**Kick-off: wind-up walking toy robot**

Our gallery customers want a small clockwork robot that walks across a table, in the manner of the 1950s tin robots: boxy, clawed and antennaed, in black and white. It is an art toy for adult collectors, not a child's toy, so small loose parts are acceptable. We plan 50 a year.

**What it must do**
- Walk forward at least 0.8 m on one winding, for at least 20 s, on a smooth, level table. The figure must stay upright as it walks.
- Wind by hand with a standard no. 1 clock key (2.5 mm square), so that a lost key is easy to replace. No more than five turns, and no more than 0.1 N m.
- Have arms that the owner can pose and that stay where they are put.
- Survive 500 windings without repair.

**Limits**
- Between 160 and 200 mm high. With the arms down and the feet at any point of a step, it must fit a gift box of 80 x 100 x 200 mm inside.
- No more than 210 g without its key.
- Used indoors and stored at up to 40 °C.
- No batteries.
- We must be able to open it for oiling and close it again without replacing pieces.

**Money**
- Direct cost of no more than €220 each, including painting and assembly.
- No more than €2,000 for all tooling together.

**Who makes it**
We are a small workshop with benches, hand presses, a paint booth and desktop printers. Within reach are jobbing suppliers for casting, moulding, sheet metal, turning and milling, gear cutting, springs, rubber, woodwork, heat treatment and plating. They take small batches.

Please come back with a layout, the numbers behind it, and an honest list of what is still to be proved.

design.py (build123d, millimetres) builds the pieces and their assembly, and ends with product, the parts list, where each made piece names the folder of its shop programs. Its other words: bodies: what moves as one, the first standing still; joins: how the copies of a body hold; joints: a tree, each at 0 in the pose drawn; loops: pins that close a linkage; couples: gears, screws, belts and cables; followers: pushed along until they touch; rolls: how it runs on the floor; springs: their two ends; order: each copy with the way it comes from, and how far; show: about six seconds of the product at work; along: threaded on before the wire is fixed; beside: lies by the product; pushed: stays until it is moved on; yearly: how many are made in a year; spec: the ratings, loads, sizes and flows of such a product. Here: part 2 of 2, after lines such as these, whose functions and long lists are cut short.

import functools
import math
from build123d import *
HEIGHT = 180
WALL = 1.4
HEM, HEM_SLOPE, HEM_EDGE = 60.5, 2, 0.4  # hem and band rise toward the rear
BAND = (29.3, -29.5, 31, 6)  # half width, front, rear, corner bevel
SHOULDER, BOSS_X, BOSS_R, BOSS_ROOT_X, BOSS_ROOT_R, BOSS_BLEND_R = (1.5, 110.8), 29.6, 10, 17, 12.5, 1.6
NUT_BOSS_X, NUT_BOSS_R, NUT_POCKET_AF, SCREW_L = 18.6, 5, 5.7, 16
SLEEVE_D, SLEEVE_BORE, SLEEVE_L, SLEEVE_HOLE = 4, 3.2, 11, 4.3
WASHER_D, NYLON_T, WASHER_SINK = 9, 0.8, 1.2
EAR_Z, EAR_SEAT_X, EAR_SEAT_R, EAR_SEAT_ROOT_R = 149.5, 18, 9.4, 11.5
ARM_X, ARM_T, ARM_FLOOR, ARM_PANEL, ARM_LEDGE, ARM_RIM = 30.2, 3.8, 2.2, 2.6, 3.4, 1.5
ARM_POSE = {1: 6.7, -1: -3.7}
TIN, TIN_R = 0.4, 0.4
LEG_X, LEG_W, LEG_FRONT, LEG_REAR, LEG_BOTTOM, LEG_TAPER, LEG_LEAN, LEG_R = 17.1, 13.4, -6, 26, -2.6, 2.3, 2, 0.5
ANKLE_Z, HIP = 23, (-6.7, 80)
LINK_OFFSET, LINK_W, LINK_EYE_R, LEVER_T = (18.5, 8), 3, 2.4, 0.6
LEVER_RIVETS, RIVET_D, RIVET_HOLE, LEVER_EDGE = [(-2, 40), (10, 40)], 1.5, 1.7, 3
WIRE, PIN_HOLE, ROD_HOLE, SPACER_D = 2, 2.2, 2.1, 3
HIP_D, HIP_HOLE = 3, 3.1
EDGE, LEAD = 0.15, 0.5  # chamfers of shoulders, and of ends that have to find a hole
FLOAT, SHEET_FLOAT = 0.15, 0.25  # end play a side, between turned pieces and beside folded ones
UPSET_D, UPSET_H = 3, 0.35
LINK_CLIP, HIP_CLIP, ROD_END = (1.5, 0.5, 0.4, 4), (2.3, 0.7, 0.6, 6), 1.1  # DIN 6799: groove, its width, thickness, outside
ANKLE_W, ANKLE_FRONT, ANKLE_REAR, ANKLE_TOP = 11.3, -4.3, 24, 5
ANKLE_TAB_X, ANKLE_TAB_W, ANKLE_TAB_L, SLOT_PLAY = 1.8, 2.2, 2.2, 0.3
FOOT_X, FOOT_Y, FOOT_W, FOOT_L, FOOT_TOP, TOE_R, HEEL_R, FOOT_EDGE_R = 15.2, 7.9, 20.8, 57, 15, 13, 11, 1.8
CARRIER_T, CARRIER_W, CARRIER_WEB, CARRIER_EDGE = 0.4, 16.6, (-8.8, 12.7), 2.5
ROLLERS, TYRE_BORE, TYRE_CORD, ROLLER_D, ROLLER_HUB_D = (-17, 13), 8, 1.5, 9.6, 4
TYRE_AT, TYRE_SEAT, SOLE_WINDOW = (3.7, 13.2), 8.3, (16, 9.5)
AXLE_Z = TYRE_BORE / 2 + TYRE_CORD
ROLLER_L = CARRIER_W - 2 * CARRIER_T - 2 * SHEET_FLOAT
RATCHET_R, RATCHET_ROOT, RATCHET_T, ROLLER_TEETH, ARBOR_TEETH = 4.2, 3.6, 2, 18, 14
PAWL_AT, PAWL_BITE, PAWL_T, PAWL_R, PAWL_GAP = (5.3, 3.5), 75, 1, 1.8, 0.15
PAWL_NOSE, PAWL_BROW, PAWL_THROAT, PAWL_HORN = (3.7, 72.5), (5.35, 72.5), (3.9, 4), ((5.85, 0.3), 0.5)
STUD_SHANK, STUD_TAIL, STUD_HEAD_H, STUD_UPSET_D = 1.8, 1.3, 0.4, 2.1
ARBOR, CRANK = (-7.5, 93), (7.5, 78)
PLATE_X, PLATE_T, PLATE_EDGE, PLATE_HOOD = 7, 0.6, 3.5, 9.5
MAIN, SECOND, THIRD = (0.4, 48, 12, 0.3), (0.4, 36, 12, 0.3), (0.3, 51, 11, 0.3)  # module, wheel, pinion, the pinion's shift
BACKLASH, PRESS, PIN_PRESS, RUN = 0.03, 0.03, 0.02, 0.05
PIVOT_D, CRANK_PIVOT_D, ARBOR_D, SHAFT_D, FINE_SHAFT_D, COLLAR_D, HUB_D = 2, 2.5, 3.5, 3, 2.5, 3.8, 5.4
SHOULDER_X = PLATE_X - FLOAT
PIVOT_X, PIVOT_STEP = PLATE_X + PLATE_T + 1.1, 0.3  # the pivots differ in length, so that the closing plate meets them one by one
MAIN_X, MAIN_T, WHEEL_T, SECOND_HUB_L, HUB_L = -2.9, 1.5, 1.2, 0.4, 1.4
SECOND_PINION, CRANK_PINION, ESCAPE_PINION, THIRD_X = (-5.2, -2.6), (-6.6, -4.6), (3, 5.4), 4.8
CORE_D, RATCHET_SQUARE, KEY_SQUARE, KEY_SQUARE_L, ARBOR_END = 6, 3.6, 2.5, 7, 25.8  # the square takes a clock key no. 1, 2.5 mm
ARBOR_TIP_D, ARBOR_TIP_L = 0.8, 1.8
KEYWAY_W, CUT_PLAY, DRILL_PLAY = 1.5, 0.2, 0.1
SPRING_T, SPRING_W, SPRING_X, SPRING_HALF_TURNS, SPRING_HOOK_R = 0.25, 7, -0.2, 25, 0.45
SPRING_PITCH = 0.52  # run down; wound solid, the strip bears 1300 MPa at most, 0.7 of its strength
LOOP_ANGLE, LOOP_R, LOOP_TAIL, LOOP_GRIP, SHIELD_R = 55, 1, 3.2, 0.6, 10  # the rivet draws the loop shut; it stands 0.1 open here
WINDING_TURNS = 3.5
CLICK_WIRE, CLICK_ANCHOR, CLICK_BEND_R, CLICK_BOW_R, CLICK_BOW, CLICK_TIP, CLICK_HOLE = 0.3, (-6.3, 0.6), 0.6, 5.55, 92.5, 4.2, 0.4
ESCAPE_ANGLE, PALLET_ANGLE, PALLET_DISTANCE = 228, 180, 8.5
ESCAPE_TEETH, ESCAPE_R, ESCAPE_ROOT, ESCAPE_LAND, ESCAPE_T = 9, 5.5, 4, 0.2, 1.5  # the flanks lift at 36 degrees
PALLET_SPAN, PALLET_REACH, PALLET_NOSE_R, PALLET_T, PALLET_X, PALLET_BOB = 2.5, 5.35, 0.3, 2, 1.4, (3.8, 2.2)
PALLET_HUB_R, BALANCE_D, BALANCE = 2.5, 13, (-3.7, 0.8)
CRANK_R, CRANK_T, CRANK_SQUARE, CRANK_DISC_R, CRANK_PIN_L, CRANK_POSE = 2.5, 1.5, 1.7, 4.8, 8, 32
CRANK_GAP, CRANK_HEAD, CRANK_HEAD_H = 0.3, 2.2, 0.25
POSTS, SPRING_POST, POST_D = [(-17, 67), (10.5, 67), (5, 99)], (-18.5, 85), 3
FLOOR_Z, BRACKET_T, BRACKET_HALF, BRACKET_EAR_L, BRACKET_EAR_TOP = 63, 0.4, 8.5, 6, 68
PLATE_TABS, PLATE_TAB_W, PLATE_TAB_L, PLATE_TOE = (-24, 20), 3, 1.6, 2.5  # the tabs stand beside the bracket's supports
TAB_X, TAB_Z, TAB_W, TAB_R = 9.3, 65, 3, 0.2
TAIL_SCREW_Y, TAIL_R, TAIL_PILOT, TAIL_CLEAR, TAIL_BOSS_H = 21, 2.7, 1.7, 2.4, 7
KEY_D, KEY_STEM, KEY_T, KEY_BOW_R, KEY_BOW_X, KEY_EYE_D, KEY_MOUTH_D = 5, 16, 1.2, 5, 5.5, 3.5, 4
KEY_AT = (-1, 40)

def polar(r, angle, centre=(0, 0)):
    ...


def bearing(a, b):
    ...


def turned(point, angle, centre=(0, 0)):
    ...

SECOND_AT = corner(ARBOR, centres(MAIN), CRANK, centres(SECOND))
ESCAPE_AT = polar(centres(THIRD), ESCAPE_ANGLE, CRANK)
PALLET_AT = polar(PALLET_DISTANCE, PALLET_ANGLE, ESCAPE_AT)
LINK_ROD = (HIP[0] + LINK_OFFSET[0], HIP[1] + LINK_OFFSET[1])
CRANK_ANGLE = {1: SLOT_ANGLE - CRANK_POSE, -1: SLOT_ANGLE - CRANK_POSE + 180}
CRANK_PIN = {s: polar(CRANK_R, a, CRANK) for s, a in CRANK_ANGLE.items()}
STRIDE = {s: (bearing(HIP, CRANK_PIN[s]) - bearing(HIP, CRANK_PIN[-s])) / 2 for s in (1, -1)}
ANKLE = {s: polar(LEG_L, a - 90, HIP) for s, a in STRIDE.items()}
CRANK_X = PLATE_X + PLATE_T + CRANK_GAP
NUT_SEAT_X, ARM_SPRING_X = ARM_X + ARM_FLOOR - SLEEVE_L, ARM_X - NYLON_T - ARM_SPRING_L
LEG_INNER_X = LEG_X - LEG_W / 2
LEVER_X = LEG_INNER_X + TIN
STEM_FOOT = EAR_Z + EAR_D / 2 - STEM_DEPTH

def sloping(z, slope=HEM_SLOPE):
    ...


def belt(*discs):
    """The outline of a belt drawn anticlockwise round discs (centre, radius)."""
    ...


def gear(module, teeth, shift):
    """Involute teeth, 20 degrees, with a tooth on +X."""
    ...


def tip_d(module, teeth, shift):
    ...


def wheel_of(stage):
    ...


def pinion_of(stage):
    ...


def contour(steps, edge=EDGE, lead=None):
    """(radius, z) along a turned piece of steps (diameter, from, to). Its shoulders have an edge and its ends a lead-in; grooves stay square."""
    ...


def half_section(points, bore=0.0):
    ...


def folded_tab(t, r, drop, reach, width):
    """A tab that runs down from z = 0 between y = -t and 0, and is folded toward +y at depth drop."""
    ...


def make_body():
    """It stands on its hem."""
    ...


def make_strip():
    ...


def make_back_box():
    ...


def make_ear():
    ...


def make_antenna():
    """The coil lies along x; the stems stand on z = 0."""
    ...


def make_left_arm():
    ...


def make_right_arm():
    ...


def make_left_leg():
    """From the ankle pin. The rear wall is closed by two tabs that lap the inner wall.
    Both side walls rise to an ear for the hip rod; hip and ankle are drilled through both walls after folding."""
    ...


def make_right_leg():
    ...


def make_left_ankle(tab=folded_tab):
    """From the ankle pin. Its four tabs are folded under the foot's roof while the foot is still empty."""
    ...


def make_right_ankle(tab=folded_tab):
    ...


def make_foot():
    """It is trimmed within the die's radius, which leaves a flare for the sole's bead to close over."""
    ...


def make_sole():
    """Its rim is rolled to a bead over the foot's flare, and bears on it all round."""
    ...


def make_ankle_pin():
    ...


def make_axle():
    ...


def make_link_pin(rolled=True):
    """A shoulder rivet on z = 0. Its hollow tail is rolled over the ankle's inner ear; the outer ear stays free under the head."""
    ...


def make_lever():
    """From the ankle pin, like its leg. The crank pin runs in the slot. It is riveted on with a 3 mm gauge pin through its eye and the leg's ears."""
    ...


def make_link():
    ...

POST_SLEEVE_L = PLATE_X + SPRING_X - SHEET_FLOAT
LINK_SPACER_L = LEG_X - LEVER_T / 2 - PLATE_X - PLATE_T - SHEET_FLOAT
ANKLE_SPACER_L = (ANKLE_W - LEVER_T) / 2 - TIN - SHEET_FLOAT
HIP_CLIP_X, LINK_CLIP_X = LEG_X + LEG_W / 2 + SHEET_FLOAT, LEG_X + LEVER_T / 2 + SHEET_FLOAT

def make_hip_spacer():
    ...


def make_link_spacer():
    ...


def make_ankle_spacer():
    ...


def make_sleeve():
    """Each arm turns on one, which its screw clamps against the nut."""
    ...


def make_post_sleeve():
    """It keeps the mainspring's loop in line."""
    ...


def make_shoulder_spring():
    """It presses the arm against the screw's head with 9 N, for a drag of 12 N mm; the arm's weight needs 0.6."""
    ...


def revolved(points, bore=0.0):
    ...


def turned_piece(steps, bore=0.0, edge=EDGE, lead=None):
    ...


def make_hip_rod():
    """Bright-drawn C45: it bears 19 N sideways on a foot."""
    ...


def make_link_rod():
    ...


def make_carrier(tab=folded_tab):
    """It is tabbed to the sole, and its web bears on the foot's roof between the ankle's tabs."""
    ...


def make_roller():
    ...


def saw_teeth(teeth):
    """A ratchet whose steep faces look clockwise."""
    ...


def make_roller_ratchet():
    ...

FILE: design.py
def make_pawl():
    """From the axis of its ratchet. The rollers' pawls drop in by their weight; turned over, it is the motor's click.
    The horn meets the teeth at about 20 degrees of lift, so that a pawl can't fall over backward. The click's eye passes the second pinion 0.9 clear."""
    horn = belt(PAWL_HORN, (PAWL_AT, PAWL_R - 0.4))
    with BuildPart() as p:
        with BuildSketch():
            Polygon(polar(*PAWL_NOSE), PAWL_THROAT, PAWL_AT, polar(PAWL_R, 96, PAWL_AT), polar(*PAWL_BROW), align=None)
            add(horn)
            with Locations(PAWL_AT):
                Circle(PAWL_R)
                Circle((STUD_SHANK + CUT_PLAY) / 2, mode=Mode.SUBTRACT)
        extrude(amount=PAWL_T)
    return p.part


def stud_contour(wall, upset=True, flush=False):
    """A shoulder rivet on z = 0. Its tail is still plain, or upset on the wall, or upset flush into a countersink."""
    tail, wide, shank = STUD_TAIL / 2, STUD_UPSET_D / 2, PAWL_T + 2 * PAWL_GAP
    sink = wide - tail
    spare = sink * (wide**2 + wide * tail - 2 * tail**2) / (3 * tail**2) if flush else UPSET_H * (wide / tail) ** 2
    end = [(wide, -wall), (tail, sink - wall)] if flush else [(wide, -wall - UPSET_H), (wide, -wall), (tail, -wall)]
    return [*(end if upset else [(tail, -wall - spare)]), (tail, 0), *contour([(STUD_SHANK, 0, shank), (UPSET_D, shank, shank + STUD_HEAD_H)], 0)]


def make_pawl_stud():
    return revolved(stud_contour(CARRIER_T))


# Spring motor. Wheels, plates and cranks lie flat; a shaft's z is the robot's x.

def make_click_stud():
    return revolved(stud_contour(MAIN_T, flush=True))


def post_contour(upset=True):
    """Until they are riveted, its tails have a lead-in."""
    out, spare = PLATE_X + PLATE_T, UPSET_H * (UPSET_D / WIRE) ** 2 + LEAD / 3
    tail = [(WIRE, PLATE_X, out), (UPSET_D, out, out + UPSET_H)] if upset else [(WIRE, PLATE_X, out + spare)]
    return contour([*[(d, -b, -a) for d, a, b in reversed(tail)], (POST_D, -PLATE_X, PLATE_X), *tail], 0, 0 if upset else LEAD)


def make_post():
    return revolved(post_contour())


BEARINGS = [(ARBOR, ARBOR_D), (SECOND_AT, PIVOT_D), (CRANK, CRANK_PIVOT_D), (ESCAPE_AT, PIVOT_D), (PALLET_AT, PIVOT_D)]
PLATE_HOLES = [(HIP, HIP_HOLE), *[(at, ROD_HOLE) for at in (*POSTS, SPRING_POST, LINK_ROD)]]
PLATE_TAB = (PLATE_T, PLATE_T / 2, BRACKET_T, PLATE_TAB_L, PLATE_TAB_W)


def make_plate(tab=folded_tab):
    outline = belt(((PLATE_TABS[0] - PLATE_TOE, FLOOR_Z), 0), ((PLATE_TABS[1] + PLATE_TOE, FLOOR_Z), 0), (LINK_ROD, PLATE_EDGE), (POSTS[2], PLATE_EDGE), (ARBOR, PLATE_HOOD), (SPRING_POST, PLATE_EDGE))
    lug = tab(*PLATE_TAB)
    with BuildPart() as p:
        extrude(outline, PLATE_T, dir=(0, 0, 1))
        with Locations(*[Plane((y, FLOOR_Z, z), (way, 0, 0), (0, 1, 0)) for y, z, way in zip(PLATE_TABS, (PLATE_T, 0), (-1, 1))]):
            add(lug)
        for at, d in BEARINGS + PLATE_HOLES:
            with Locations(at):
                Hole(d / 2)
    return p.part


BRACKET_FRONT = BAND[1] + WALL + RUN
BRACKET_REAR = TAIL_SCREW_Y + TAIL_R
PLATE_SLOT = (PLATE_T + CUT_PLAY, PLATE_TAB_W + SLOT_PLAY)
PLATE_SLOTS = [(s * (PLATE_X + PLATE_T / 2), y) for s in (1, -1) for y in PLATE_TABS]


def bracket_floor():
    with BuildSketch() as s:
        with Locations((0, BRACKET_FRONT)):
            Rectangle(2 * BRACKET_HALF, BRACKET_REAR - BRACKET_FRONT, align=(Align.CENTER, Align.MIN))
        fillet(s.vertices().group_by(Axis.Y)[-1], 1)
        with Locations((0, TAIL_SCREW_Y)):
            Circle(TAIL_CLEAR / 2, mode=Mode.SUBTRACT)
    return s.sketch


def make_bracket():
    """The motor stands on its floor; the straight tabs of its two ears end flush with the hem band."""
    floor = bracket_floor()
    with BuildPart() as p:
        with BuildSketch(Plane.XZ.offset(-BRACKET_FRONT)):
            for inset, mode in ((0, Mode.ADD), (BRACKET_T, Mode.SUBTRACT)):
                with Locations((0, FLOOR_Z - BRACKET_T + inset)):
                    RectangleRounded(2 * (TAB_X - inset), 2 * TAB_X, 2 * BRACKET_T - inset, align=(Align.CENTER, Align.MIN), mode=mode)
        extrude(amount=-BRACKET_EAR_L)
        split(bisect_by=Plane.XY.offset(BRACKET_EAR_TOP), keep=Keep.BOTTOM)
        with BuildSketch(Plane.XY.offset(FLOOR_Z)):
            add(floor)
        extrude(amount=-BRACKET_T)
        with BuildSketch(Plane.XY.offset(FLOOR_Z)):
            with Locations(*PLATE_SLOTS):
                RectangleRounded(*PLATE_SLOT, 0.15)
        extrude(amount=-BRACKET_T, mode=Mode.SUBTRACT)
        with Locations(*[(s * (TAB_X - BRACKET_T / 2), BRACKET_FRONT, TAB_Z) for s in (1, -1)]):
            Box(BRACKET_T, BRACKET_FRONT - BAND[1], TAB_W, align=(Align.CENTER, Align.MAX, Align.CENTER))
    return p.part


RATCHET_X = MAIN_X + RUN
CORE_X = RATCHET_X + RATCHET_T + TIN + RUN
ARBOR_STEPS = [(ARBOR_D - RUN, -PIVOT_X, RATCHET_X), (CORE_D, RATCHET_X, SHOULDER_X), (ARBOR_D - RUN, SHOULDER_X, ARBOR_END)]
ARBOR_CONTOUR = [*contour(ARBOR_STEPS, lead=LEAD)[:-2], ((ARBOR_D - RUN) / 2, ARBOR_END - ARBOR_TIP_L), (ARBOR_TIP_D / 2, ARBOR_END)]


def make_arbor():
    """The point of its square leads the key on from anywhere in the key hole."""
    blank = revolved(ARBOR_CONTOUR)
    with BuildPart() as p:
        add(blank)
        for size, z, length in ((RATCHET_SQUARE, CORE_X, RATCHET_X - CORE_X), (KEY_SQUARE, ARBOR_END - KEY_SQUARE_L, KEY_SQUARE_L)):
            with BuildSketch(Plane.XY.offset(z)):
                Circle(CORE_D)
                Rectangle(size, size, mode=Mode.SUBTRACT)
            extrude(amount=length, mode=Mode.SUBTRACT)
        # Keyway for the mainspring's inner hook
        with Locations((RATCHET_SQUARE / 2, 0, 0)):
            Box(CORE_D, KEYWAY_W, 2 * PLATE_X, align=(Align.MIN, Align.CENTER, Align.CENTER), mode=Mode.SUBTRACT)
    return p.part


def make_arbor_ratchet():
    teeth = saw_teeth(ARBOR_TEETH)
    with BuildPart() as p:
        with BuildSketch():
            add(teeth)
            Rectangle(RATCHET_SQUARE + CUT_PLAY, RATCHET_SQUARE + CUT_PLAY, mode=Mode.SUBTRACT)
        extrude(amount=RATCHET_T)
    return p.part


def make_shield():
    """On the arbor's square, it keeps the mainspring's coils off the click."""
    with BuildPart() as p:
        with BuildSketch():
            Circle(SHIELD_R)
            Rectangle(RATCHET_SQUARE + CUT_PLAY, RATCHET_SQUARE + CUT_PLAY, mode=Mode.SUBTRACT)
        extrude(amount=TIN)
    return p.part


def mainspring_path():
    """The strip's middle line, run down, as bends (centre, radius, from angle, sweep), from the arbor's hook to the loop round the post."""
    hook = (math.sqrt(CORE_D**2 - KEYWAY_W**2) / 2, KEYWAY_W / 2 - SPRING_T / 2 + SPRING_HOOK_R)
    start, first = bearing((0, 0), hook), math.hypot(*hook) + SPRING_HOOK_R
    bends = [(hook, SPRING_HOOK_R, -90, 90 + start)]
    r = (first + (CORE_D + SPRING_T) / 2 + RUN) / 2
    centre = polar(first - r, start)
    for k in range(SPRING_HALF_TURNS):
        bends.append((centre, r, start + 180 * k, 180))
        centre, r = polar(SPRING_PITCH / 2, start + 180 * k, centre), r + SPRING_PITCH / 2
    centre, last, end = bends[-1][0], bends[-1][1], start + 180 * SPRING_HALF_TURNS
    eye_r, reach = (POST_D + SPRING_T) / 2, math.dist(ARBOR, SPRING_POST)
    out = math.dist((0, 0), polar(last, end, centre)) - eye_r
    post, close = polar(reach, end + math.degrees(math.acos(out / reach))), end + 180 + LOOP_ANGLE
    slant = math.radians(LOOP_ANGLE)
    run = (eye_r * (1 + math.cos(slant)) - LOOP_R * (1 - math.cos(slant)) - LOOP_GRIP + SPRING_T) / math.sin(slant)
    return bends + [(post, eye_r, end, 180), (post, eye_r, end + 180, LOOP_ANGLE), (polar(run, close + 90, polar(eye_r + LOOP_R, close, post)), LOOP_R, close + 180, -LOOP_ANGLE)]


SPRING_BENDS = mainspring_path()
SPRING_TANG = (RATCHET_SQUARE / 2 + DRILL_PLAY, KEYWAY_W / 2 - SPRING_T / 2)
LOOP_AT, LOOP_OUT = SPRING_BENDS[-3][0], SPRING_BENDS[-3][2]
ARBOR_ANGLE = bearing(ARBOR, SPRING_POST) - bearing((0, 0), LOOP_AT)
LOOP_RIVET_AT = polar(LOOP_TAIL / 2, LOOP_OUT - 90, polar(LOOP_R + LOOP_GRIP - SPRING_T / 2, LOOP_OUT, SPRING_BENDS[-1][0]))
LOOP_RIVET = Plane((*LOOP_RIVET_AT, SPRING_W / 2), (0, 0, 1), (*polar(1, LOOP_OUT), 0))


def make_mainspring():
    """A rivet closes its loop, which then bears a hand that winds on when the spring is full."""
    with BuildPart() as p:
        with BuildSketch():
            with BuildLine():
                ends = []
                for side in (SPRING_T / 2, -SPRING_T / 2):
                    at = first = (SPRING_TANG[0], SPRING_TANG[1] - side)
                    for centre, r, begin, sweep_by in SPRING_BENDS:
                        r += side if sweep_by > 0 else -side
                        if math.dist(at, polar(r, begin, centre)) > 0.01:
                            Line(at, polar(r, begin, centre))
                        CenterArc(centre, r, begin, sweep_by)
                        at = polar(r, begin + sweep_by, centre)
                    ends.append((first, Line(at, polar(LOOP_TAIL, LOOP_OUT - 90, at)) @ 1))
                for a, b in zip(*ends):
                    Line(a, b)
            make_face()
        extrude(amount=SPRING_W, dir=(0, 0, 1))
        with Locations(LOOP_RIVET):
            Cylinder(RIVET_HOLE / 2, 3 * LOOP_GRIP, mode=Mode.SUBTRACT)
    return p.part


CLICK_Z = PAWL_GAP + PAWL_T / 2
CLICK_BOW_AT = (CLICK_ANCHOR[0] + CLICK_BOW_R, CLICK_ANCHOR[1] - CLICK_BEND_R)
CLICK_END = polar(CLICK_TIP, 270 + CLICK_BOW, polar(CLICK_BOW_R, 180 + CLICK_BOW, CLICK_BOW_AT))


def make_click_spring():
    """From the main wheel's face: a leg in the wheel, and a bow whose tip stays on the click's back at full lift."""
    with BuildPart() as p:
        with BuildLine() as path:
            leg = Line((*CLICK_ANCHOR, -MAIN_T), (*CLICK_ANCHOR, CLICK_Z - CLICK_BEND_R))
            knee = TangentArc(leg @ 1, (CLICK_ANCHOR[0], CLICK_BOW_AT[1], CLICK_Z), tangent=leg % 1)
            bow = TangentArc(knee @ 1, (*polar(CLICK_BOW_R, 180 + CLICK_BOW, CLICK_BOW_AT), CLICK_Z), tangent=knee % 1)
            Line(bow @ 1, (*CLICK_END, CLICK_Z))
        with BuildSketch(Plane(leg @ 0)):
            Circle(CLICK_WIRE / 2)
        sweep(path=path.wire())
    return p.part


MAIN_HUB_L = MAIN_X - MAIN_T + SHOULDER_X
CLICK_AT = (PAWL_AT[0], -PAWL_AT[1])


def wheel(stage, width, hub, bore):
    """Teeth from z = 0 down, and the hub below them."""
    teeth = gear(*wheel_of(stage))
    with BuildPart() as p:
        extrude(teeth, width, dir=(0, 0, -1))
        Cylinder(HUB_D / 2, width + hub, align=(Align.CENTER, Align.CENTER, Align.MAX))
        Hole(bore / 2)
    return p.part


def make_main_wheel():
    blank = wheel(MAIN, MAIN_T, MAIN_HUB_L, ARBOR_D)
    with BuildPart() as p:
        add(blank)
        with Locations(CLICK_ANCHOR):
            Hole(CLICK_HOLE / 2)
        with Locations(Plane((*CLICK_AT, -MAIN_T), z_dir=(0, 0, -1))):
            CounterSinkHole((STUD_TAIL + RUN) / 2, STUD_UPSET_D / 2, counter_sink_angle=90)
    return p.part


def make_second_wheel():
    return wheel(SECOND, WHEEL_T, SECOND_HUB_L, SHAFT_D)


def make_third_wheel():
    return wheel(THIRD, WHEEL_T, HUB_L, SHAFT_D)


def pivoted(steps, pivot=PIVOT_D, end=PIVOT_X):
    """A shaft from (diameter, to) steps between the plates, with a pivot at each end."""
    z = [-SHOULDER_X] + [to for _, to in steps]
    return [(pivot - RUN, -end, -SHOULDER_X), *[(d, a, b) for (d, b), a in zip(steps, z)], (pivot - RUN, SHOULDER_X, end)]


THIRD_SEAT = THIRD_X - WHEEL_T - HUB_L
CRANK_END = CRANK_X + CRANK_T
CRANK_SPARE = CRANK_HEAD_H * (CRANK_HEAD / CRANK_SQUARE) ** 2 + LEAD / 3  # the length of each end that goes into its head
SECOND_STEPS = pivoted([(SHAFT_D + PRESS, SECOND_PINION[0]), (tip_d(*pinion_of(MAIN)), SECOND_PINION[1]), (FINE_SHAFT_D, SHOULDER_X)], end=PIVOT_X + 2 * PIVOT_STEP)
CRANK_STEPS = [(SHAFT_D, CRANK_PINION[0]), (tip_d(*pinion_of(SECOND)), CRANK_PINION[1]), (COLLAR_D, THIRD_SEAT), (SHAFT_D + PRESS, SHOULDER_X)]
ESCAPE_STEPS = pivoted([(FINE_SHAFT_D + PRESS, ESCAPE_PINION[0]), (tip_d(*pinion_of(THIRD)), ESCAPE_PINION[1]), (FINE_SHAFT_D, SHOULDER_X)], end=PIVOT_X + PIVOT_STEP)
PALLET_STEPS = pivoted([(SHAFT_D, BALANCE[0]), (BALANCE_D, BALANCE[1]), (COLLAR_D, PALLET_X), (FINE_SHAFT_D + PRESS, SHOULDER_X)])


def pinion_shaft(steps, stage, span, lead=LEAD):
    blank, teeth = turned_piece(steps, lead=lead), gear(*pinion_of(stage))
    with BuildPart() as p:
        add(blank)
        with BuildSketch(Plane.XY.offset(span[0])):
            Circle(CORE_D)
            add(teeth, mode=Mode.SUBTRACT)
        extrude(amount=span[1] - span[0], mode=Mode.SUBTRACT)
    return p.part


def make_second_shaft():
    return pinion_shaft(SECOND_STEPS, MAIN, SECOND_PINION)


def make_escape_shaft():
    return pinion_shaft(ESCAPE_STEPS, THIRD, ESCAPE_PINION)


def make_pallet_shaft():
    """The inertia of its balance sets the pace."""
    return turned_piece(PALLET_STEPS, lead=LEAD)


def make_crankshaft(upset=True):
    """The cranks are pressed on to its two squares, opposed, and the ends are peened over them."""
    steps = pivoted(CRANK_STEPS, CRANK_PIVOT_D, CRANK_END if upset else CRANK_END + CRANK_SPARE)
    shaft = pinion_shaft(steps, SECOND, CRANK_PINION, 0 if upset else LEAD)
    with BuildPart() as p:
        add(shaft)
        for s in (1, -1):
            with BuildSketch(Plane.XY.offset(s * CRANK_X)):
                Circle(CRANK_PIVOT_D)
                Rectangle(CRANK_SQUARE + PRESS, CRANK_SQUARE + PRESS, mode=Mode.SUBTRACT)
            extrude(amount=s * 2 * CRANK_T, mode=Mode.SUBTRACT)
            if upset:
                with BuildSketch(Plane.XY.offset(s * CRANK_END)):
                    RectangleRounded(CRANK_HEAD, CRANK_HEAD, CRANK_HEAD_H)
                extrude(amount=s * CRANK_HEAD_H)
    return p.part


def make_crank():
    """Its pin stands 4.5 out through the lever, whose end play and yaw come to 1.3."""
    with BuildPart() as p:
        with BuildSketch():
            Circle(CRANK_DISC_R)
            Rectangle(CRANK_SQUARE, CRANK_SQUARE, mode=Mode.SUBTRACT)
        extrude(amount=CRANK_T)
        with Locations((CRANK_R, 0)):
            Hole((WIRE - PIN_PRESS) / 2)
    return p.part


def make_escape_wheel():
    pitch, land = 360 / ESCAPE_TEETH, math.degrees(ESCAPE_LAND / 2 / ESCAPE_R)
    with BuildPart() as p:
        with BuildSketch():
            Polygon(*[polar(r, pitch * k + a) for k in range(ESCAPE_TEETH) for r, a in ((ESCAPE_R, -land), (ESCAPE_R, land), (ESCAPE_ROOT, pitch / 2))], align=None)
        extrude(amount=ESCAPE_T)
        Hole(FINE_SHAFT_D / 2)
    return p.part


def make_pallet():
    """An anchor with two round noses; the escape wheel stands on +X. The bob balances it."""
    wheel_at, half = (PALLET_DISTANCE, 0), 180 * PALLET_SPAN / ESCAPE_TEETH
    inner, outer = ESCAPE_R + 1, ESCAPE_R + 2.8
    noses = [belt((polar(PALLET_REACH, a, wheel_at), PALLET_NOSE_R), (polar(ESCAPE_R + 1.9, a, wheel_at), 0.9)) for a in (180 - half, 180 + half)]
    tail = belt(((0, 0), PALLET_HUB_R), ((-PALLET_BOB[0], 0), PALLET_BOB[1]))
    with BuildPart() as p:
        with BuildSketch():
            with BuildLine():
                arcs = [CenterArc(wheel_at, r, 180 - half, 2 * half) for r in (inner, outer)]
                for u in (0, 1):
                    Line(arcs[0] @ u, arcs[1] @ u)
            make_face()
            add([*noses, tail])
        extrude(amount=PALLET_T, dir=(0, 0, 1))
        Hole(FINE_SHAFT_D / 2)
    return p.part


# Bought parts

def make_key():
    """Clock key no. 1, for a square of 2.5"""
    with BuildPart() as p:
        with Locations((0, 2, KEY_D / 2)):
            Cylinder(KEY_D / 2, KEY_STEM + 2, rotation=(90, 0, 0), align=(Align.CENTER, Align.CENTER, Align.MIN))
        with BuildSketch(Plane.XY.offset((KEY_D - KEY_T) / 2)):
            with Locations((0, KEY_BOW_R)):
                Rectangle(2 * KEY_BOW_X, 1.6 * KEY_BOW_R)
            with Locations(*[(x, KEY_BOW_R) for x in (KEY_BOW_X, -KEY_BOW_X)]):
                Circle(KEY_BOW_R)
                Circle(KEY_EYE_D / 2, mode=Mode.SUBTRACT)
        extrude(amount=KEY_T)
        with Locations((0, -KEY_STEM, KEY_D / 2)):
            Box(KEY_SQUARE + DRILL_PLAY, KEY_SQUARE_L + 2, KEY_SQUARE + DRILL_PLAY, align=(Align.CENTER, Align.MIN, Align.CENTER), mode=Mode.SUBTRACT)
            Cone(KEY_MOUTH_D / 2, 0, KEY_MOUTH_D / 2, rotation=(-90, 0, 0), align=(Align.CENTER, Align.CENTER, Align.MIN), mode=Mode.SUBTRACT)
    return p.part


def make_shoulder_screw():
    """ISO 7380 M3x16"""
    with BuildPart() as p:
        with BuildSketch(Plane.XZ):
            with BuildLine():
                Polyline((1.3, 1.65), (0, 1.65), (0, -SCREW_L), (1.5, -SCREW_L), (1.5, 0), (2.85, 0), (2.85, 0.3))
                RadiusArc((2.85, 0.3), (1.3, 1.65), -2.6)
            make_face()
        revolve()
        with BuildSketch(Plane.XY.offset(1.65)):
            RegularPolygon(1, 6, major_radius=False)
        extrude(amount=-1.1, mode=Mode.SUBTRACT)
    return p.part


def make_lock_nut():
    """ISO 10511 M3"""
    with BuildPart() as p:
        with BuildSketch():
            RegularPolygon(5.5 / 2, 6, major_radius=False)
        extrude(amount=2.4)
        Cylinder(2.6, 4, align=(Align.CENTER, Align.CENTER, Align.MIN))
        Hole(1.5)
    return p.part


def make_nylon_washer():
    """M4"""
    return turned_piece([(WASHER_D, 0, NYLON_T)], SLEEVE_HOLE, 0)


def make_tail_screw():
    """Pan head 2.2 x 6.5 for plastics"""
    section = half_section([(0.2, -6.5), (1.1, -4.7), (1.1, 0), (2.1, 0), (2.1, 1.1), (1.4, 1.8)])
    with BuildPart() as p:
        revolve(section, Axis.Z)
        with Locations((0, 0, 1.8)):
            Box(2.2, 0.5, 2, mode=Mode.SUBTRACT)
            Box(0.5, 2.2, 2, mode=Mode.SUBTRACT)
    return p.part


def make_clip(size=LINK_CLIP):
    """DIN 6799 1.5"""
    groove, _, thick, d = size
    with BuildPart() as p:
        Cylinder(d / 2, thick, align=(Align.CENTER, Align.CENTER, Align.MIN))
        Hole(groove / 2)
        Box(d, 0.85 * groove, 2 * thick, align=(Align.MIN, Align.CENTER, Align.CENTER), mode=Mode.SUBTRACT)
    return p.part


def make_hip_clip():
    """DIN 6799 2.3"""
    return make_clip(HIP_CLIP)


def make_rivet(grip=TIN + LEVER_T):
    """Solid rivet 1.5, as set"""
    with BuildPart() as p:
        with BuildSketch(Plane.XZ):
            with BuildLine():
                Polyline((1.3, 0), (RIVET_D / 2, 0), (RIVET_D / 2, -grip), (1.3, -grip))
                TangentArc((0, -grip - 0.9), (1.3, -grip), tangent=(1, 0))
                Line((0, -grip - 0.9), (0, 0.9))
                TangentArc((0, 0.9), (1.3, 0), tangent=(1, 0))
            make_face()
        revolve()
    return p.part


def make_loop_rivet():
    return make_rivet(LOOP_GRIP)


def make_crank_pin():
    """ISO 2338 2x8"""
    return turned_piece([(WIRE, 0, CRANK_PIN_L)], edge=0.2)


def make_tyre():
    """O-ring 8 x 1.5; its seat stretches it by 4 %"""
    with BuildPart() as p:
        Torus((TYRE_BORE + TYRE_CORD) / 2, TYRE_CORD / 2)
    return p.part


# Places

def across(x, at, angle=0.0):
    """A flat piece or a shaft, with its z along the robot's x."""
    return Location(Plane((x, *at), (0, 1, 0), (1, 0, 0))) * Rot(0, 0, angle)


def outward(side, x, at, angle=0.0):
    """The same on either flank, with its z pointing outward."""
    return across(side * x, at, angle) * Rot(0 if side > 0 else 180, 0, 0)


def meshing(at, teeth, other_at, other_teeth, other_angle):
    """The angle at which a gear meshes with another."""
    line = bearing(other_at, at)
    return line + 180 + 180 / teeth - (other_angle - line) * other_teeth / teeth


SECOND_SHAFT_ANGLE = meshing(SECOND_AT, MAIN[2], ARBOR, MAIN[1], ARBOR_ANGLE)
SECOND_WHEEL_ANGLE = meshing(SECOND_AT, SECOND[1], CRANK, SECOND[2], CRANK_ANGLE[1])
ESCAPE_SHAFT_ANGLE = meshing(ESCAPE_AT, THIRD[2], CRANK, THIRD[1], 0)
ESCAPE_WHEEL_ANGLE = PALLET_ANGLE
SIDES = {"left": 1, "right": -1}
FOOT_AT = {s: (s * FOOT_X, ANKLE[s][0] + FOOT_Y) for s in (1, -1)}
LINK_PIN = {s: (ANKLE[s][0] + LINK_OFFSET[0], ANKLE[s][1] + LINK_OFFSET[1]) for s in (1, -1)}
AXLES = [(FOOT_AT[s][0], (FOOT_AT[s][1] + y, AXLE_Z)) for s in (1, -1) for y in ROLLERS]
PAWL_PIVOTS = [(x - CARRIER_W / 2 + CARRIER_T, (y + PAWL_AT[0], z + PAWL_AT[1])) for x, (y, z) in AXLES]

if __name__ == "__main__":
    ear, foot, sole, carrier, screw = make_ear(), make_foot(), make_sole(), make_carrier(), make_shoulder_screw()
    nylon_washer, shoulder_spring, sleeve, hip_clip = make_nylon_washer(), make_shoulder_spring(), make_sleeve(), make_hip_clip()
    nut, plate, post, crank, crank_pin, clip = make_lock_nut(), make_plate(), make_post(), make_crank(), make_crank_pin(), make_clip()
    lever, rivet, link, ankle_pin, link_pin, axle = make_lever(), make_rivet(), make_link(), make_ankle_pin(), make_link_pin(), make_axle()
    hip_spacer, link_spacer, ankle_spacer = make_hip_spacer(), make_link_spacer(), make_ankle_spacer()
    roller, roller_ratchet, tyre, pawl, pawl_stud = make_roller(), make_roller_ratchet(), make_tyre(), make_pawl(), make_pawl_stud()
    leg = {s: Location((s * LEG_X, *ANKLE[s]), (STRIDE[s] + LEG_LEAN, 0, 0)) for s in (1, -1)}
    on_main_wheel, turned_over = across(MAIN_X, ARBOR, ARBOR_ANGLE), Rot(180, 0, 0)
    assembly = Compound(children=[
        Location(sloping(HEM)) * make_body(),  # Body-1
        Location() * make_strip(),  # Chest strip-1
        Location() * make_back_box(),  # Back box-1
        across(EAR_SEAT_X, (0, EAR_Z)) * ear,  # Left ear-1
        Rot(0, 0, 180) * across(EAR_SEAT_X, (0, EAR_Z)) * ear,  # Right ear-1
        Location((0, 0, STEM_FOOT)) * make_antenna(),  # Antenna-1
        outward(1, ARM_X, SHOULDER, ARM_POSE[1]) * make_left_arm(),  # Left arm-1
        outward(-1, ARM_X, SHOULDER, ARM_POSE[-1] + 180) * make_right_arm(),  # Right arm-1
        outward(1, ARM_X + ARM_FLOOR, SHOULDER) * screw,  # Left shoulder screw-1
        outward(-1, ARM_X + ARM_FLOOR, SHOULDER) * screw,  # Right shoulder screw-1
        *[outward(s, ARM_X - NYLON_T, SHOULDER) * nylon_washer for s in (1, -1)],  # Nylon washer
        *[outward(s, ARM_SPRING_X, SHOULDER) * shoulder_spring for s in (1, -1)],  # Shoulder spring
        *[across(s * (NUT_SEAT_X + SLEEVE_L / 2), SHOULDER) * sleeve for s in (1, -1)],  # Sleeve
        *[outward(-s, -NUT_SEAT_X, SHOULDER, 30) * nut for s in (1, -1)],  # Lock nut
        Location() * make_bracket(),  # Bracket-1
        Location((0, TAIL_SCREW_Y, FLOOR_Z - BRACKET_T)) * turned_over * make_tail_screw(),  # Tail screw-1
        *[across(x, (0, 0)) * plate for x in (PLATE_X, -PLATE_X - PLATE_T)],  # Motor plate
        *[across(0, at) * post for at in (*POSTS, SPRING_POST)],  # Post
        across(POST_SLEEVE_L / 2 - PLATE_X, SPRING_POST) * make_post_sleeve(),  # Post sleeve-1
        across(0, ARBOR, ARBOR_ANGLE) * make_arbor(),  # Arbor-1
        across(SPRING_X, ARBOR, ARBOR_ANGLE) * make_mainspring(),  # Mainspring-1
        across(SPRING_X, ARBOR, ARBOR_ANGLE) * Location(LOOP_RIVET) * make_loop_rivet(),  # Loop rivet-1
        across(RATCHET_X + RATCHET_T, ARBOR, ARBOR_ANGLE) * make_shield(),  # Shield-1
        across(RATCHET_X + RATCHET_T, ARBOR, ARBOR_ANGLE) * turned_over * make_arbor_ratchet(),  # Arbor ratchet-1
        on_main_wheel * make_main_wheel(),  # Main wheel-1
        on_main_wheel * Pos(0, 0, PAWL_GAP + PAWL_T) * turned_over * pawl,  # Click-1
        on_main_wheel * Pos(*CLICK_AT) * make_click_stud(),  # Click stud-1
        on_main_wheel * make_click_spring(),  # Click spring-1
        across(0, SECOND_AT, SECOND_SHAFT_ANGLE) * make_second_shaft(),  # Second shaft-1
        across(SECOND_PINION[0], SECOND_AT, SECOND_WHEEL_ANGLE) * make_second_wheel(),  # Second wheel-1
        across(0, CRANK, CRANK_ANGLE[1]) * make_crankshaft(),  # Crankshaft-1
        across(THIRD_X, CRANK) * make_third_wheel(),  # Third wheel-1
        *[outward(s, CRANK_X, CRANK, CRANK_ANGLE[s]) * crank for s in (1, -1)],  # Crank

        *[outward(s, CRANK_X, CRANK_PIN[s]) * crank_pin for s in (1, -1)],  # Crank pin
        across(0, ESCAPE_AT, ESCAPE_SHAFT_ANGLE) * make_escape_shaft(),  # Escape shaft-1
        across(ESCAPE_PINION[0] - ESCAPE_T, ESCAPE_AT, ESCAPE_WHEEL_ANGLE) * make_escape_wheel(),  # Escape wheel-1
        across(0, PALLET_AT) * make_pallet_shaft(),  # Pallet shaft-1
        across(PALLET_X, PALLET_AT, PALLET_ANGLE + 180) * make_pallet(),  # Pallet-1
        across(0, HIP) * make_hip_rod(),  # Hip rod-1
        across(0, LINK_ROD) * make_link_rod(),  # Link rod-1
        *[outward(s, (PLATE_X + PLATE_T + LEG_INNER_X) / 2, HIP) * hip_spacer for s in (1, -1)],  # Hip spacer
        *[outward(s, PLATE_X + PLATE_T + (SHEET_FLOAT + LINK_SPACER_L) / 2, LINK_ROD) * link_spacer for s in (1, -1)],  # Link spacer
        *[outward(s, HIP_CLIP_X, HIP, -90) * hip_clip for s in (1, -1)],  # Hip clip
        *[outward(s, LINK_CLIP_X, LINK_ROD, -90) * clip for s in (1, -1)],  # Clip
        leg[1] * make_left_leg(),  # Left leg-1
        leg[-1] * make_right_leg(),  # Right leg-1
        *[leg[s] * across(s * (LEVER_X + LEVER_T / 2 - LEG_X) - LEVER_T / 2, (0, 0)) * lever for s in (1, -1)],  # Lever
        *[leg[s] * outward(-s, LEG_W / 2, at) * rivet for s in (1, -1) for at in LEVER_RIVETS],  # Rivet
        *[leg[s] * across(0, (0, 0)) * ankle_pin for s in (1, -1)],  # Ankle pin
        *[across(s * LEG_X, LINK_ROD, STRIDE[s] - 90) * link for s in (1, -1)],  # Link
        *[outward(s, LEG_X - ANKLE_W / 2 + TIN, LINK_PIN[s]) * link_pin for s in (1, -1)],  # Link pin
        *[across(s * LEG_X + k * (LEVER_T + SHEET_FLOAT + ANKLE_SPACER_L) / 2, LINK_PIN[s]) * ankle_spacer for s in (1, -1) for k in (1, -1)],  # Ankle spacer
        Location((LEG_X, *ANKLE[1])) * make_left_ankle(),  # Left ankle-1
        Location((-LEG_X, *ANKLE[-1])) * make_right_ankle(),  # Right ankle-1
        Location(FOOT_AT[1]) * foot,  # Left foot-1
        Location(FOOT_AT[-1]) * foot,  # Right foot-1
        Location(FOOT_AT[1]) * sole,  # Left sole-1
        Location(FOOT_AT[-1]) * sole,  # Right sole-1
        *[Location(FOOT_AT[s]) * carrier for s in (1, -1)],  # Carrier
        *[across(x, at) * axle for x, at in AXLES],  # Axle
        *[across(x - ROLLER_L / 2, at) * roller for x, at in AXLES],  # Roller
        *[across(x - ROLLER_L / 2 + FLOAT, at) * roller_ratchet for x, at in AXLES],  # Roller ratchet
        *[across(x - ROLLER_L / 2 + z, at) * tyre for x, at in AXLES for z in TYRE_AT],  # Tyre
        *[across(x - CARRIER_W / 2 + CARRIER_T + PAWL_GAP, at) * pawl for x, at in AXLES],  # Pawl
        *[across(x, at) * pawl_stud for x, at in PAWL_PIVOTS],  # Pawl stud
        Location(KEY_AT) * make_key(),  # Key-1
    ])

BLACK, WHITE = "#2a292f paint", "#f1f0ea paint"
TIN_PLATE, STEEL, RIVET_STEEL, BRASS = "steel DC01", "free-cutting steel 11SMnPb30", "cold-heading steel C10C", "brass C360"
X, LEFT, RIGHT, UP, DOWN = [1, 0, 0], [1, 0, 0], [-1, 0, 0], [0, 0, 1], [0, 0, -1]
ROLLER_NAMES = [f"{side} {end}" for side in SIDES for end in ("toe", "heel")]


def made(folder, material, finish, **more):
    return {"folder": folder, "material": material, "finish": finish, **more}


def hinge(name, on, moves, x, at, **more):
    return {"name": name, "type": "hinge", "on": on, "moves": moves, "at": [x, *at], "axis": X, **more}


def put(copies, way=None, travel=20):
    return {"put": copies.split(", "), **({"from": way, "travel": travel} if way else {})}


def roller_steps_of(n):
    return [put(f"Roller-{n}"), put(f"Roller ratchet-{n}", RIGHT, 5), put(f"Tyre-{2 * n - 1}", RIGHT, 8), put(f"Tyre-{2 * n}", LEFT, 6)]


def leg_steps(side, n):
    name, out, inward = side.capitalize(), [SIDES[side], 0, 0], [-SIDES[side], 0, 0]
    rollers = (2 * n - 1, 2 * n)
    return [
        *[{"group": f"roller {k}", "steps": roller_steps_of(k)} for k in rollers],
        {"group": f"{side} carrier", "steps": [
            put(f"Carrier-{n}"),
            *[step for k in rollers for step in (put(f"Pawl-{k}", DOWN, 12), {"put": [f"Pawl stud-{k}"], "path": [[5, 0, 0], [0, 0, -12]]})],
            *[step for k in rollers for step in (put(f"@roller {k}", DOWN, 14), put(f"Axle-{k}", LEFT))],
            put(f"{name} sole-1", DOWN, 6)]},
        {"group": f"{side} leg box", "steps": [
            put(f"{name} leg-1"), put(f"Lever-{n}", UP, 30), put(f"Rivet-{2 * n - 1}, Rivet-{2 * n}", inward, 5)]},
        {"group": f"{side} leg", "steps": [
            put(f"{name} foot-1"), put(f"{name} ankle-1", UP, 6), put(f"@{side} carrier", DOWN),
            put(f"Link-{n}", UP, 10), put(f"Ankle spacer-{2 * n - 1}, Ankle spacer-{2 * n}", UP, 8), put(f"Link pin-{n}", out, 15),
            put(f"@{side} leg box", [0, *polar(1, 90 + STRIDE[SIDES[side]])], 75), put(f"Ankle pin-{n}", out)]}]


def leg_joins(side, n):
    name = side.capitalize()
    return [[f"Ankle pin-{n}", f"{name} leg-1", "stake"], [f"Link pin-{n}", f"{name} ankle-1", "stake"], [f"{name} ankle-1", f"{name} foot-1", "stake"],
            [f"Carrier-{n}", f"{name} sole-1", "stake"], [f"{name} sole-1", f"{name} foot-1", "crimp"], [f"{name} ear-1", "Body-1", "glue"], ["Antenna-1", f"{name} ear-1", "glue"],
            [f"Crank pin-{n}", f"Crank-{n}", "press"], ["Crankshaft-1", f"Crank-{n}", "stake"], [f"Motor plate-{n}", "Bracket-1", "stake"],
            *[[f"Post-{k}", f"Motor plate-{n}", "stake"] for k in range(1, 5)],
            *[join for k in (2 * n - 1, 2 * n) for join in ([f"Axle-{k}", f"Carrier-{n}", "stake"], [f"Pawl stud-{k}", f"Carrier-{n}", "stake"], [f"Roller ratchet-{k}", f"Roller-{k}", "press"])]]


product = {
    "name": "Wind-up walking robot",
    "yearly": 50,
    "pieces": {
        "Body": made("body", "PLA", BLACK),
        "Chest strip": made("strip", "PLA", "#c4c6c9 paint"),
        "Back box": made("back_box", "PLA", BLACK),
        "Left ear": made("ear", "PLA", BLACK),
        "Right ear": made("ear", "PLA", WHITE),
        "Antenna": made("antenna", "spring steel", BLACK),
        "Left arm": made("left_arm", "PLA", "#1c1b1d plastic"),
        "Right arm": made("right_arm", "PLA", "#f1f0ea plastic"),
        "Left shoulder screw": {"bought": "ISO7380 M3x16", "finish": WHITE},
        "Right shoulder screw": {"bought": "ISO7380 M3x16", "finish": BLACK},
        "Nylon washer": {"bought": "NYLON M4"},
        "Shoulder spring": made("shoulder_spring", "spring steel", "steel"),
        "Sleeve": made("sleeve", "brass C260", "brass"),
        "Lock nut": {"bought": "ISO10511 M3"},
        "Bracket": made("bracket", TIN_PLATE, "zinc steel"),
        "Tail screw": {"bought": "TAPPING 2.2x6.5"},
        "Motor plate": made("plate", TIN_PLATE, "zinc steel", set=True),
        "Post": made("post", RIVET_STEEL, "steel", set=True),
        "Post sleeve": made("post_sleeve", "brass C260", "brass"),
        "Arbor": made("arbor", STEEL, "steel"),
        "Mainspring": made("mainspring", "spring steel", "blackened steel", flexible=True),
        "Loop rivet": {"bought": "RIVET 1.5x0.6"},
        "Shield": made("shield", TIN_PLATE, "zinc steel"),
        "Arbor ratchet": made("arbor_ratchet", "steel C45", "steel"),
        "Main wheel": made("main_wheel", BRASS, "brass"),
        "Click": made("pawl", "steel C45", "steel"),
        "Click stud": made("click_stud", RIVET_STEEL, "steel", set=True),
        "Click spring": made("click_spring", "spring steel", "steel", flexible=True),
        "Second shaft": made("second_shaft", STEEL, "steel"),
        "Second wheel": made("second_wheel", BRASS, "brass"),
        "Crankshaft": made("crankshaft", "steel C45", "steel", set=True),
        "Third wheel": made("third_wheel", BRASS, "brass"),
        "Crank": made("crank", TIN_PLATE, "steel"),
        "Crank pin": {"bought": "ISO2338 2x8"},
        "Escape shaft": made("escape_shaft", STEEL, "steel"),
        "Escape wheel": made("escape_wheel", "brass C260", "brass"),
        "Pallet shaft": made("pallet_shaft", STEEL, "steel"),
        "Pallet": made("pallet", "steel C45", "steel"),
        "Hip rod": made("hip_rod", "steel C45", "steel"),
        "Link rod": made("link_rod", STEEL, "steel"),
        "Hip spacer": made("hip_spacer", "brass C260", "brass"),
        "Link spacer": made("link_spacer", "brass C260", "brass"),
        "Hip clip": {"bought": "DIN6799 2.3"},
        "Clip": {"bought": "DIN6799 1.5"},
        "Left leg": made("left_leg", TIN_PLATE, BLACK),
        "Right leg": made("right_leg", TIN_PLATE, WHITE),
        "Lever": made("lever", "brass C260", "brass"),
        "Rivet": {"bought": "RIVET 1.5x1"},
        "Ankle pin": made("ankle_pin", RIVET_STEEL, "steel", set=True),
        "Link": made("link", TIN_PLATE, "zinc steel"),
        "Link pin": made("link_pin", RIVET_STEEL, "steel", set=True),
        "Ankle spacer": made("ankle_spacer", "brass C260", "brass"),
        "Left ankle": made("left_ankle", TIN_PLATE, WHITE, set=True),
        "Right ankle": made("right_ankle", TIN_PLATE, BLACK, set=True),
        "Left foot": made("foot", TIN_PLATE, WHITE),
        "Right foot": made("foot", TIN_PLATE, BLACK),
        "Left sole": made("sole", TIN_PLATE, BLACK, set=True),
        "Right sole": made("sole", TIN_PLATE, WHITE, set=True),
        "Carrier": made("carrier", TIN_PLATE, "zinc steel", set=True),
        "Axle": made("axle", RIVET_STEEL, "steel", set=True),
        "Roller": made("roller", "aluminium 6061-T6", "aluminium"),
        "Roller ratchet": made("roller_ratchet", "steel C45", "steel"),
        "Tyre": {"bought": "ORING 8x1.5"},
        "Pawl": made("pawl", "steel C45", "steel"),
        "Pawl stud": made("pawl_stud", RIVET_STEEL, "steel", set=True),
        "Key": {"bought": "clock key no. 1, square 2.5", "material": "steel", "finish": "nickel", "grams": 4},
    },
    "bodies": {
        "frame": ["Body-1"],
        "arbor": ["Arbor-1", "Shield-1", "Arbor ratchet-1"],
        "main wheel": ["Main wheel-1", "Click stud-1", "Click spring-1"],
        "click": ["Click-1"],
        "second wheel": ["Second shaft-1", "Second wheel-1"],
        "crank": ["Crankshaft-1", "Third wheel-1", "Crank-1", "Crank-2", "Crank pin-1", "Crank pin-2"],
        "escape wheel": ["Escape shaft-1", "Escape wheel-1"],
        "pallet": ["Pallet shaft-1", "Pallet-1"],
        **{body: copies for n, side in enumerate(SIDES, 1) for body, copies in {
            f"{side} arm": [f"{side.capitalize()} arm-1"],
            f"{side} leg": [f"{side.capitalize()} leg-1", f"Lever-{n}", f"Rivet-{2 * n - 1}", f"Rivet-{2 * n}", f"Ankle pin-{n}"],
            f"{side} link": [f"Link-{n}"],
            f"{side} foot": [*[f"{side.capitalize()} {piece}-1" for piece in ("ankle", "foot", "sole")], f"Carrier-{n}", f"Link pin-{n}",
                             *[f"{piece}-{k}" for piece in ("Ankle spacer", "Axle", "Pawl stud") for k in (2 * n - 1, 2 * n)]]}.items()},
        **{f"{name} roller": [f"Roller-{n}", f"Roller ratchet-{n}", f"Tyre-{2 * n - 1}", f"Tyre-{2 * n}"] for n, name in enumerate(ROLLER_NAMES, 1)},
        **{f"{name} pawl": [f"Pawl-{n}"] for n, name in enumerate(ROLLER_NAMES, 1)},
    },
    "joins": [
        ["Chest strip-1", "Body-1", "glue"], ["Back box-1", "Body-1", "glue"],
        ["Click stud-1", "Main wheel-1", "stake"], ["Click spring-1", "Main wheel-1", "solder"],
        ["Second wheel-1", "Second shaft-1", "press"], ["Third wheel-1", "Crankshaft-1", "press"],
        ["Escape wheel-1", "Escape shaft-1", "press"], ["Pallet-1", "Pallet shaft-1", "press"],
        *[join for n, side in enumerate(SIDES, 1) for join in leg_joins(side, n)],
    ],
    "joints": [
        hinge("main wheel", "frame", "main wheel", MAIN_X, ARBOR),
        hinge("arbor", "main wheel", "arbor", MAIN_X, ARBOR),
        hinge("click", "main wheel", "click", MAIN_X + CLICK_Z, turned(CLICK_AT, ARBOR_ANGLE, ARBOR), range=[-1, 20]),
        hinge("second wheel", "frame", "second wheel", 0, SECOND_AT),
        hinge("crank", "frame", "crank", 0, CRANK),
        hinge("escape wheel", "frame", "escape wheel", 0, ESCAPE_AT),
        hinge("pallet", "frame", "pallet", 0, PALLET_AT, range=[-8, 8]),
        *[joint for n, (side, s) in enumerate(SIDES.items(), 1) for joint in (
            hinge(f"{side} shoulder", "frame", f"{side} arm", s * ARM_X, SHOULDER, holds_by=[f"Nylon washer-{n}", f"{side.capitalize()} arm-1"]),
            hinge(f"{side} hip", "frame", f"{side} leg", s * LEG_X, HIP),
            hinge(f"{side} ankle", f"{side} leg", f"{side} foot", s * LEG_X, ANKLE[s]),
            hinge(f"{side} link", "frame", f"{side} link", s * LEG_X, LINK_ROD))],
        *[hinge(f"{name} roller", f"{name.split()[0]} foot", f"{name} roller", *at) for name, at in zip(ROLLER_NAMES, AXLES)],
        *[hinge(f"{name} pawl", f"{name.split()[0]} foot", f"{name} pawl", x + CLICK_Z, at, range=[-20, 1]) for name, (x, at) in zip(ROLLER_NAMES, PAWL_PIVOTS)],
    ],
    "loops": [loop for side, s in SIDES.items() for loop in (
        {"between": [f"{side} leg", "crank"], "type": "slot", "at": [s * (LEVER_X + LEVER_T / 2), *CRANK_PIN[s]], "axis": X, "along": [0, *polar(1, bearing(HIP, CRANK_PIN[s]))]},
        {"between": [f"{side} link", f"{side} foot"], "at": [s * LEG_X, *LINK_PIN[s]], "axis": X})],
    # The mainspring is the only drive. It gives 23 N mm for each turn of the key, and is full at 3.6 turns. Through 12 : 1 the oiled crank
    # gets 5.3 N mm at 3.5 turns, and needs 1.6 at most, so it stops with 1.1 turns left: 29 turns of the crank, 36 mm of walk each.
    # The escape wheel runs at 51 : 11 from the crank; pallet and balance hold the crank to 80 rpm at first and 30 at last, about 30 s.
    "couples": [
        {"follows": "second wheel", "drive": "main wheel", "ratio": -MAIN[1] / MAIN[2], "between": ["Second shaft-1", "Main wheel-1"]},
        {"follows": "crank", "drive": "second wheel", "ratio": -SECOND[1] / SECOND[2], "between": ["Crankshaft-1", "Second wheel-1"]},
        {"follows": "escape wheel", "drive": "crank", "ratio": -THIRD[1] / THIRD[2], "between": ["Escape shaft-1", "Third wheel-1"]},
    ],
    "followers": [
        {"joint": "click", "between": ["Click-1", "Arbor ratchet-1"], "toward": -1},
        {"joint": "pallet", "between": ["Pallet-1", "Escape wheel-1"], "pushed": True},
        *[{"joint": f"{name} pawl", "between": [f"Pawl-{n}", f"Roller ratchet-{n}"], "toward": 1} for n, name in enumerate(ROLLER_NAMES, 1)],
    ],
    "springs": [
        {"copy": "Mainspring-1", "from": ["frame", [SPRING_X + SPRING_W / 2, *SPRING_POST]], "to": ["arbor", [SPRING_X + SPRING_W / 2, *turned(SPRING_TANG, ARBOR_ANGLE, ARBOR)]]},
        {"copy": "Click spring-1", "from": ["main wheel", [MAIN_X - MAIN_T, *turned(CLICK_ANCHOR, ARBOR_ANGLE, ARBOR)]], "to": ["click", [MAIN_X + CLICK_Z, *turned(CLICK_END, ARBOR_ANGLE, ARBOR)]]},
        *[{"copy": f"Shoulder spring-{n}", "from": ["frame", [s * ARM_SPRING_X, *SHOULDER]], "to": ["frame", [s * (ARM_X - NYLON_T), *SHOULDER]]} for n, s in enumerate(SIDES.values(), 1)],
    ],
    "rolls": {"along": [0, -1, 0], "wheels": [[f"{name} roller", f"Tyre-{2 * n - 1}", f"Tyre-{2 * n}"] for n, name in enumerate(ROLLER_NAMES, 1)]},
    "beside": ["Key-1"],
    # Before the shell goes on, clock oil is put to the mainspring, pivots, pallet noses, lever slots, rods and pins; the axles are oiled as they go in
    "order": [
        {"group": "main wheel", "steps": [put("Main wheel-1"), put("Click-1", LEFT, 5), put("Click stud-1", LEFT, 8), put("Click spring-1", LEFT, 5)]},
        {"group": "arbor", "steps": [put("Arbor-1"), put("Shield-1", RIGHT, 10), put("Arbor ratchet-1", RIGHT, 10), put("@main wheel", RIGHT, 12)]},
        {"group": "spring", "steps": [put("Mainspring-1"), put("Loop rivet-1", [0, *polar(1, ARBOR_ANGLE + LOOP_OUT)], 3)]},
        {"group": "second", "steps": [put("Second shaft-1"), put("Second wheel-1", RIGHT, 8)]},
        {"group": "crank", "steps": [put("Crankshaft-1"), put("Third wheel-1", LEFT, 10)]},
        {"group": "escape", "steps": [put("Escape shaft-1"), put("Escape wheel-1", RIGHT, 12)]},
        {"group": "pallet", "steps": [put("Pallet shaft-1"), put("Pallet-1", LEFT, 8)]},
        *[{"group": f"crank disc {n}", "steps": [put(f"Crank-{n}"), put(f"Crank pin-{n}", way, 5)]} for n, way in ((1, LEFT), (2, RIGHT))],
        *leg_steps("left", 1), *leg_steps("right", 2),
        {"group": "shell", "steps": [
            put("Body-1"), put("Chest strip-1", [0, -1, 0]), put("Back box-1", [0, 1, 0], 10), put("Left ear-1", LEFT, 6), put("Right ear-1", RIGHT, 6), put("Antenna-1", UP, 20),
            *[step for n, (side, s) in enumerate(SIDES.items(), 1) for step in (
                {"put": [f"Lock nut-{n}"], "path": [[-8 * s, 0, 0], [0, 0, -60]]}, put(f"Sleeve-{n}", [s, 0, 0], 11), put(f"Shoulder spring-{n}", [s, 0, 0], 9), put(f"Nylon washer-{n}", [s, 0, 0], 4),
                put(f"{side.capitalize()} arm-1", [s, 0, 0], 6), put(f"{side.capitalize()} shoulder screw-1", [s, 0, 0], 19))]]},
        put("Motor plate-2"), put("Post-1, Post-2, Post-3, Post-4", LEFT, 5), put("Post sleeve-1", LEFT),
        put("@second", LEFT), put("@pallet", LEFT), put("@escape", LEFT), put("@crank", LEFT), put("@arbor", LEFT), put("@spring", LEFT, 28),
        put("Motor plate-1", LEFT, 22), put("@crank disc 1", LEFT, 5), put("@crank disc 2", RIGHT, 5), put("Bracket-1", DOWN, 6),
        put("Hip rod-1, Link rod-1", LEFT, 40), put("Hip spacer-1, Link spacer-1", LEFT), put("Hip spacer-2, Link spacer-2", RIGHT),
        put("@left leg", LEFT), put("@right leg", RIGHT), put("Hip clip-1, Hip clip-2, Clip-1, Clip-2", UP, 6),
        {"put": ["@shell"], "path": [[0, -5, 0], [0, 0, 50]]}, put("Tail screw-1", DOWN, 10), put("Key-1", [0, 1, 0]),
    ],
    "show": [
        {"move": {"arbor": -360 * WINDING_TURNS}, "seconds": 1.5},
        {"move": {"left shoulder": -50, "right shoulder": -50}, "seconds": 0.5},
        {"move": {"main wheel": 120, "roll": 144}, "seconds": 4, "steady": True},
        {"move": {"left shoulder": 0, "right shoulder": -180}, "seconds": 1},
    ],
    "spec": {"grams": 174, "size": [None, None, HEIGHT]},
}
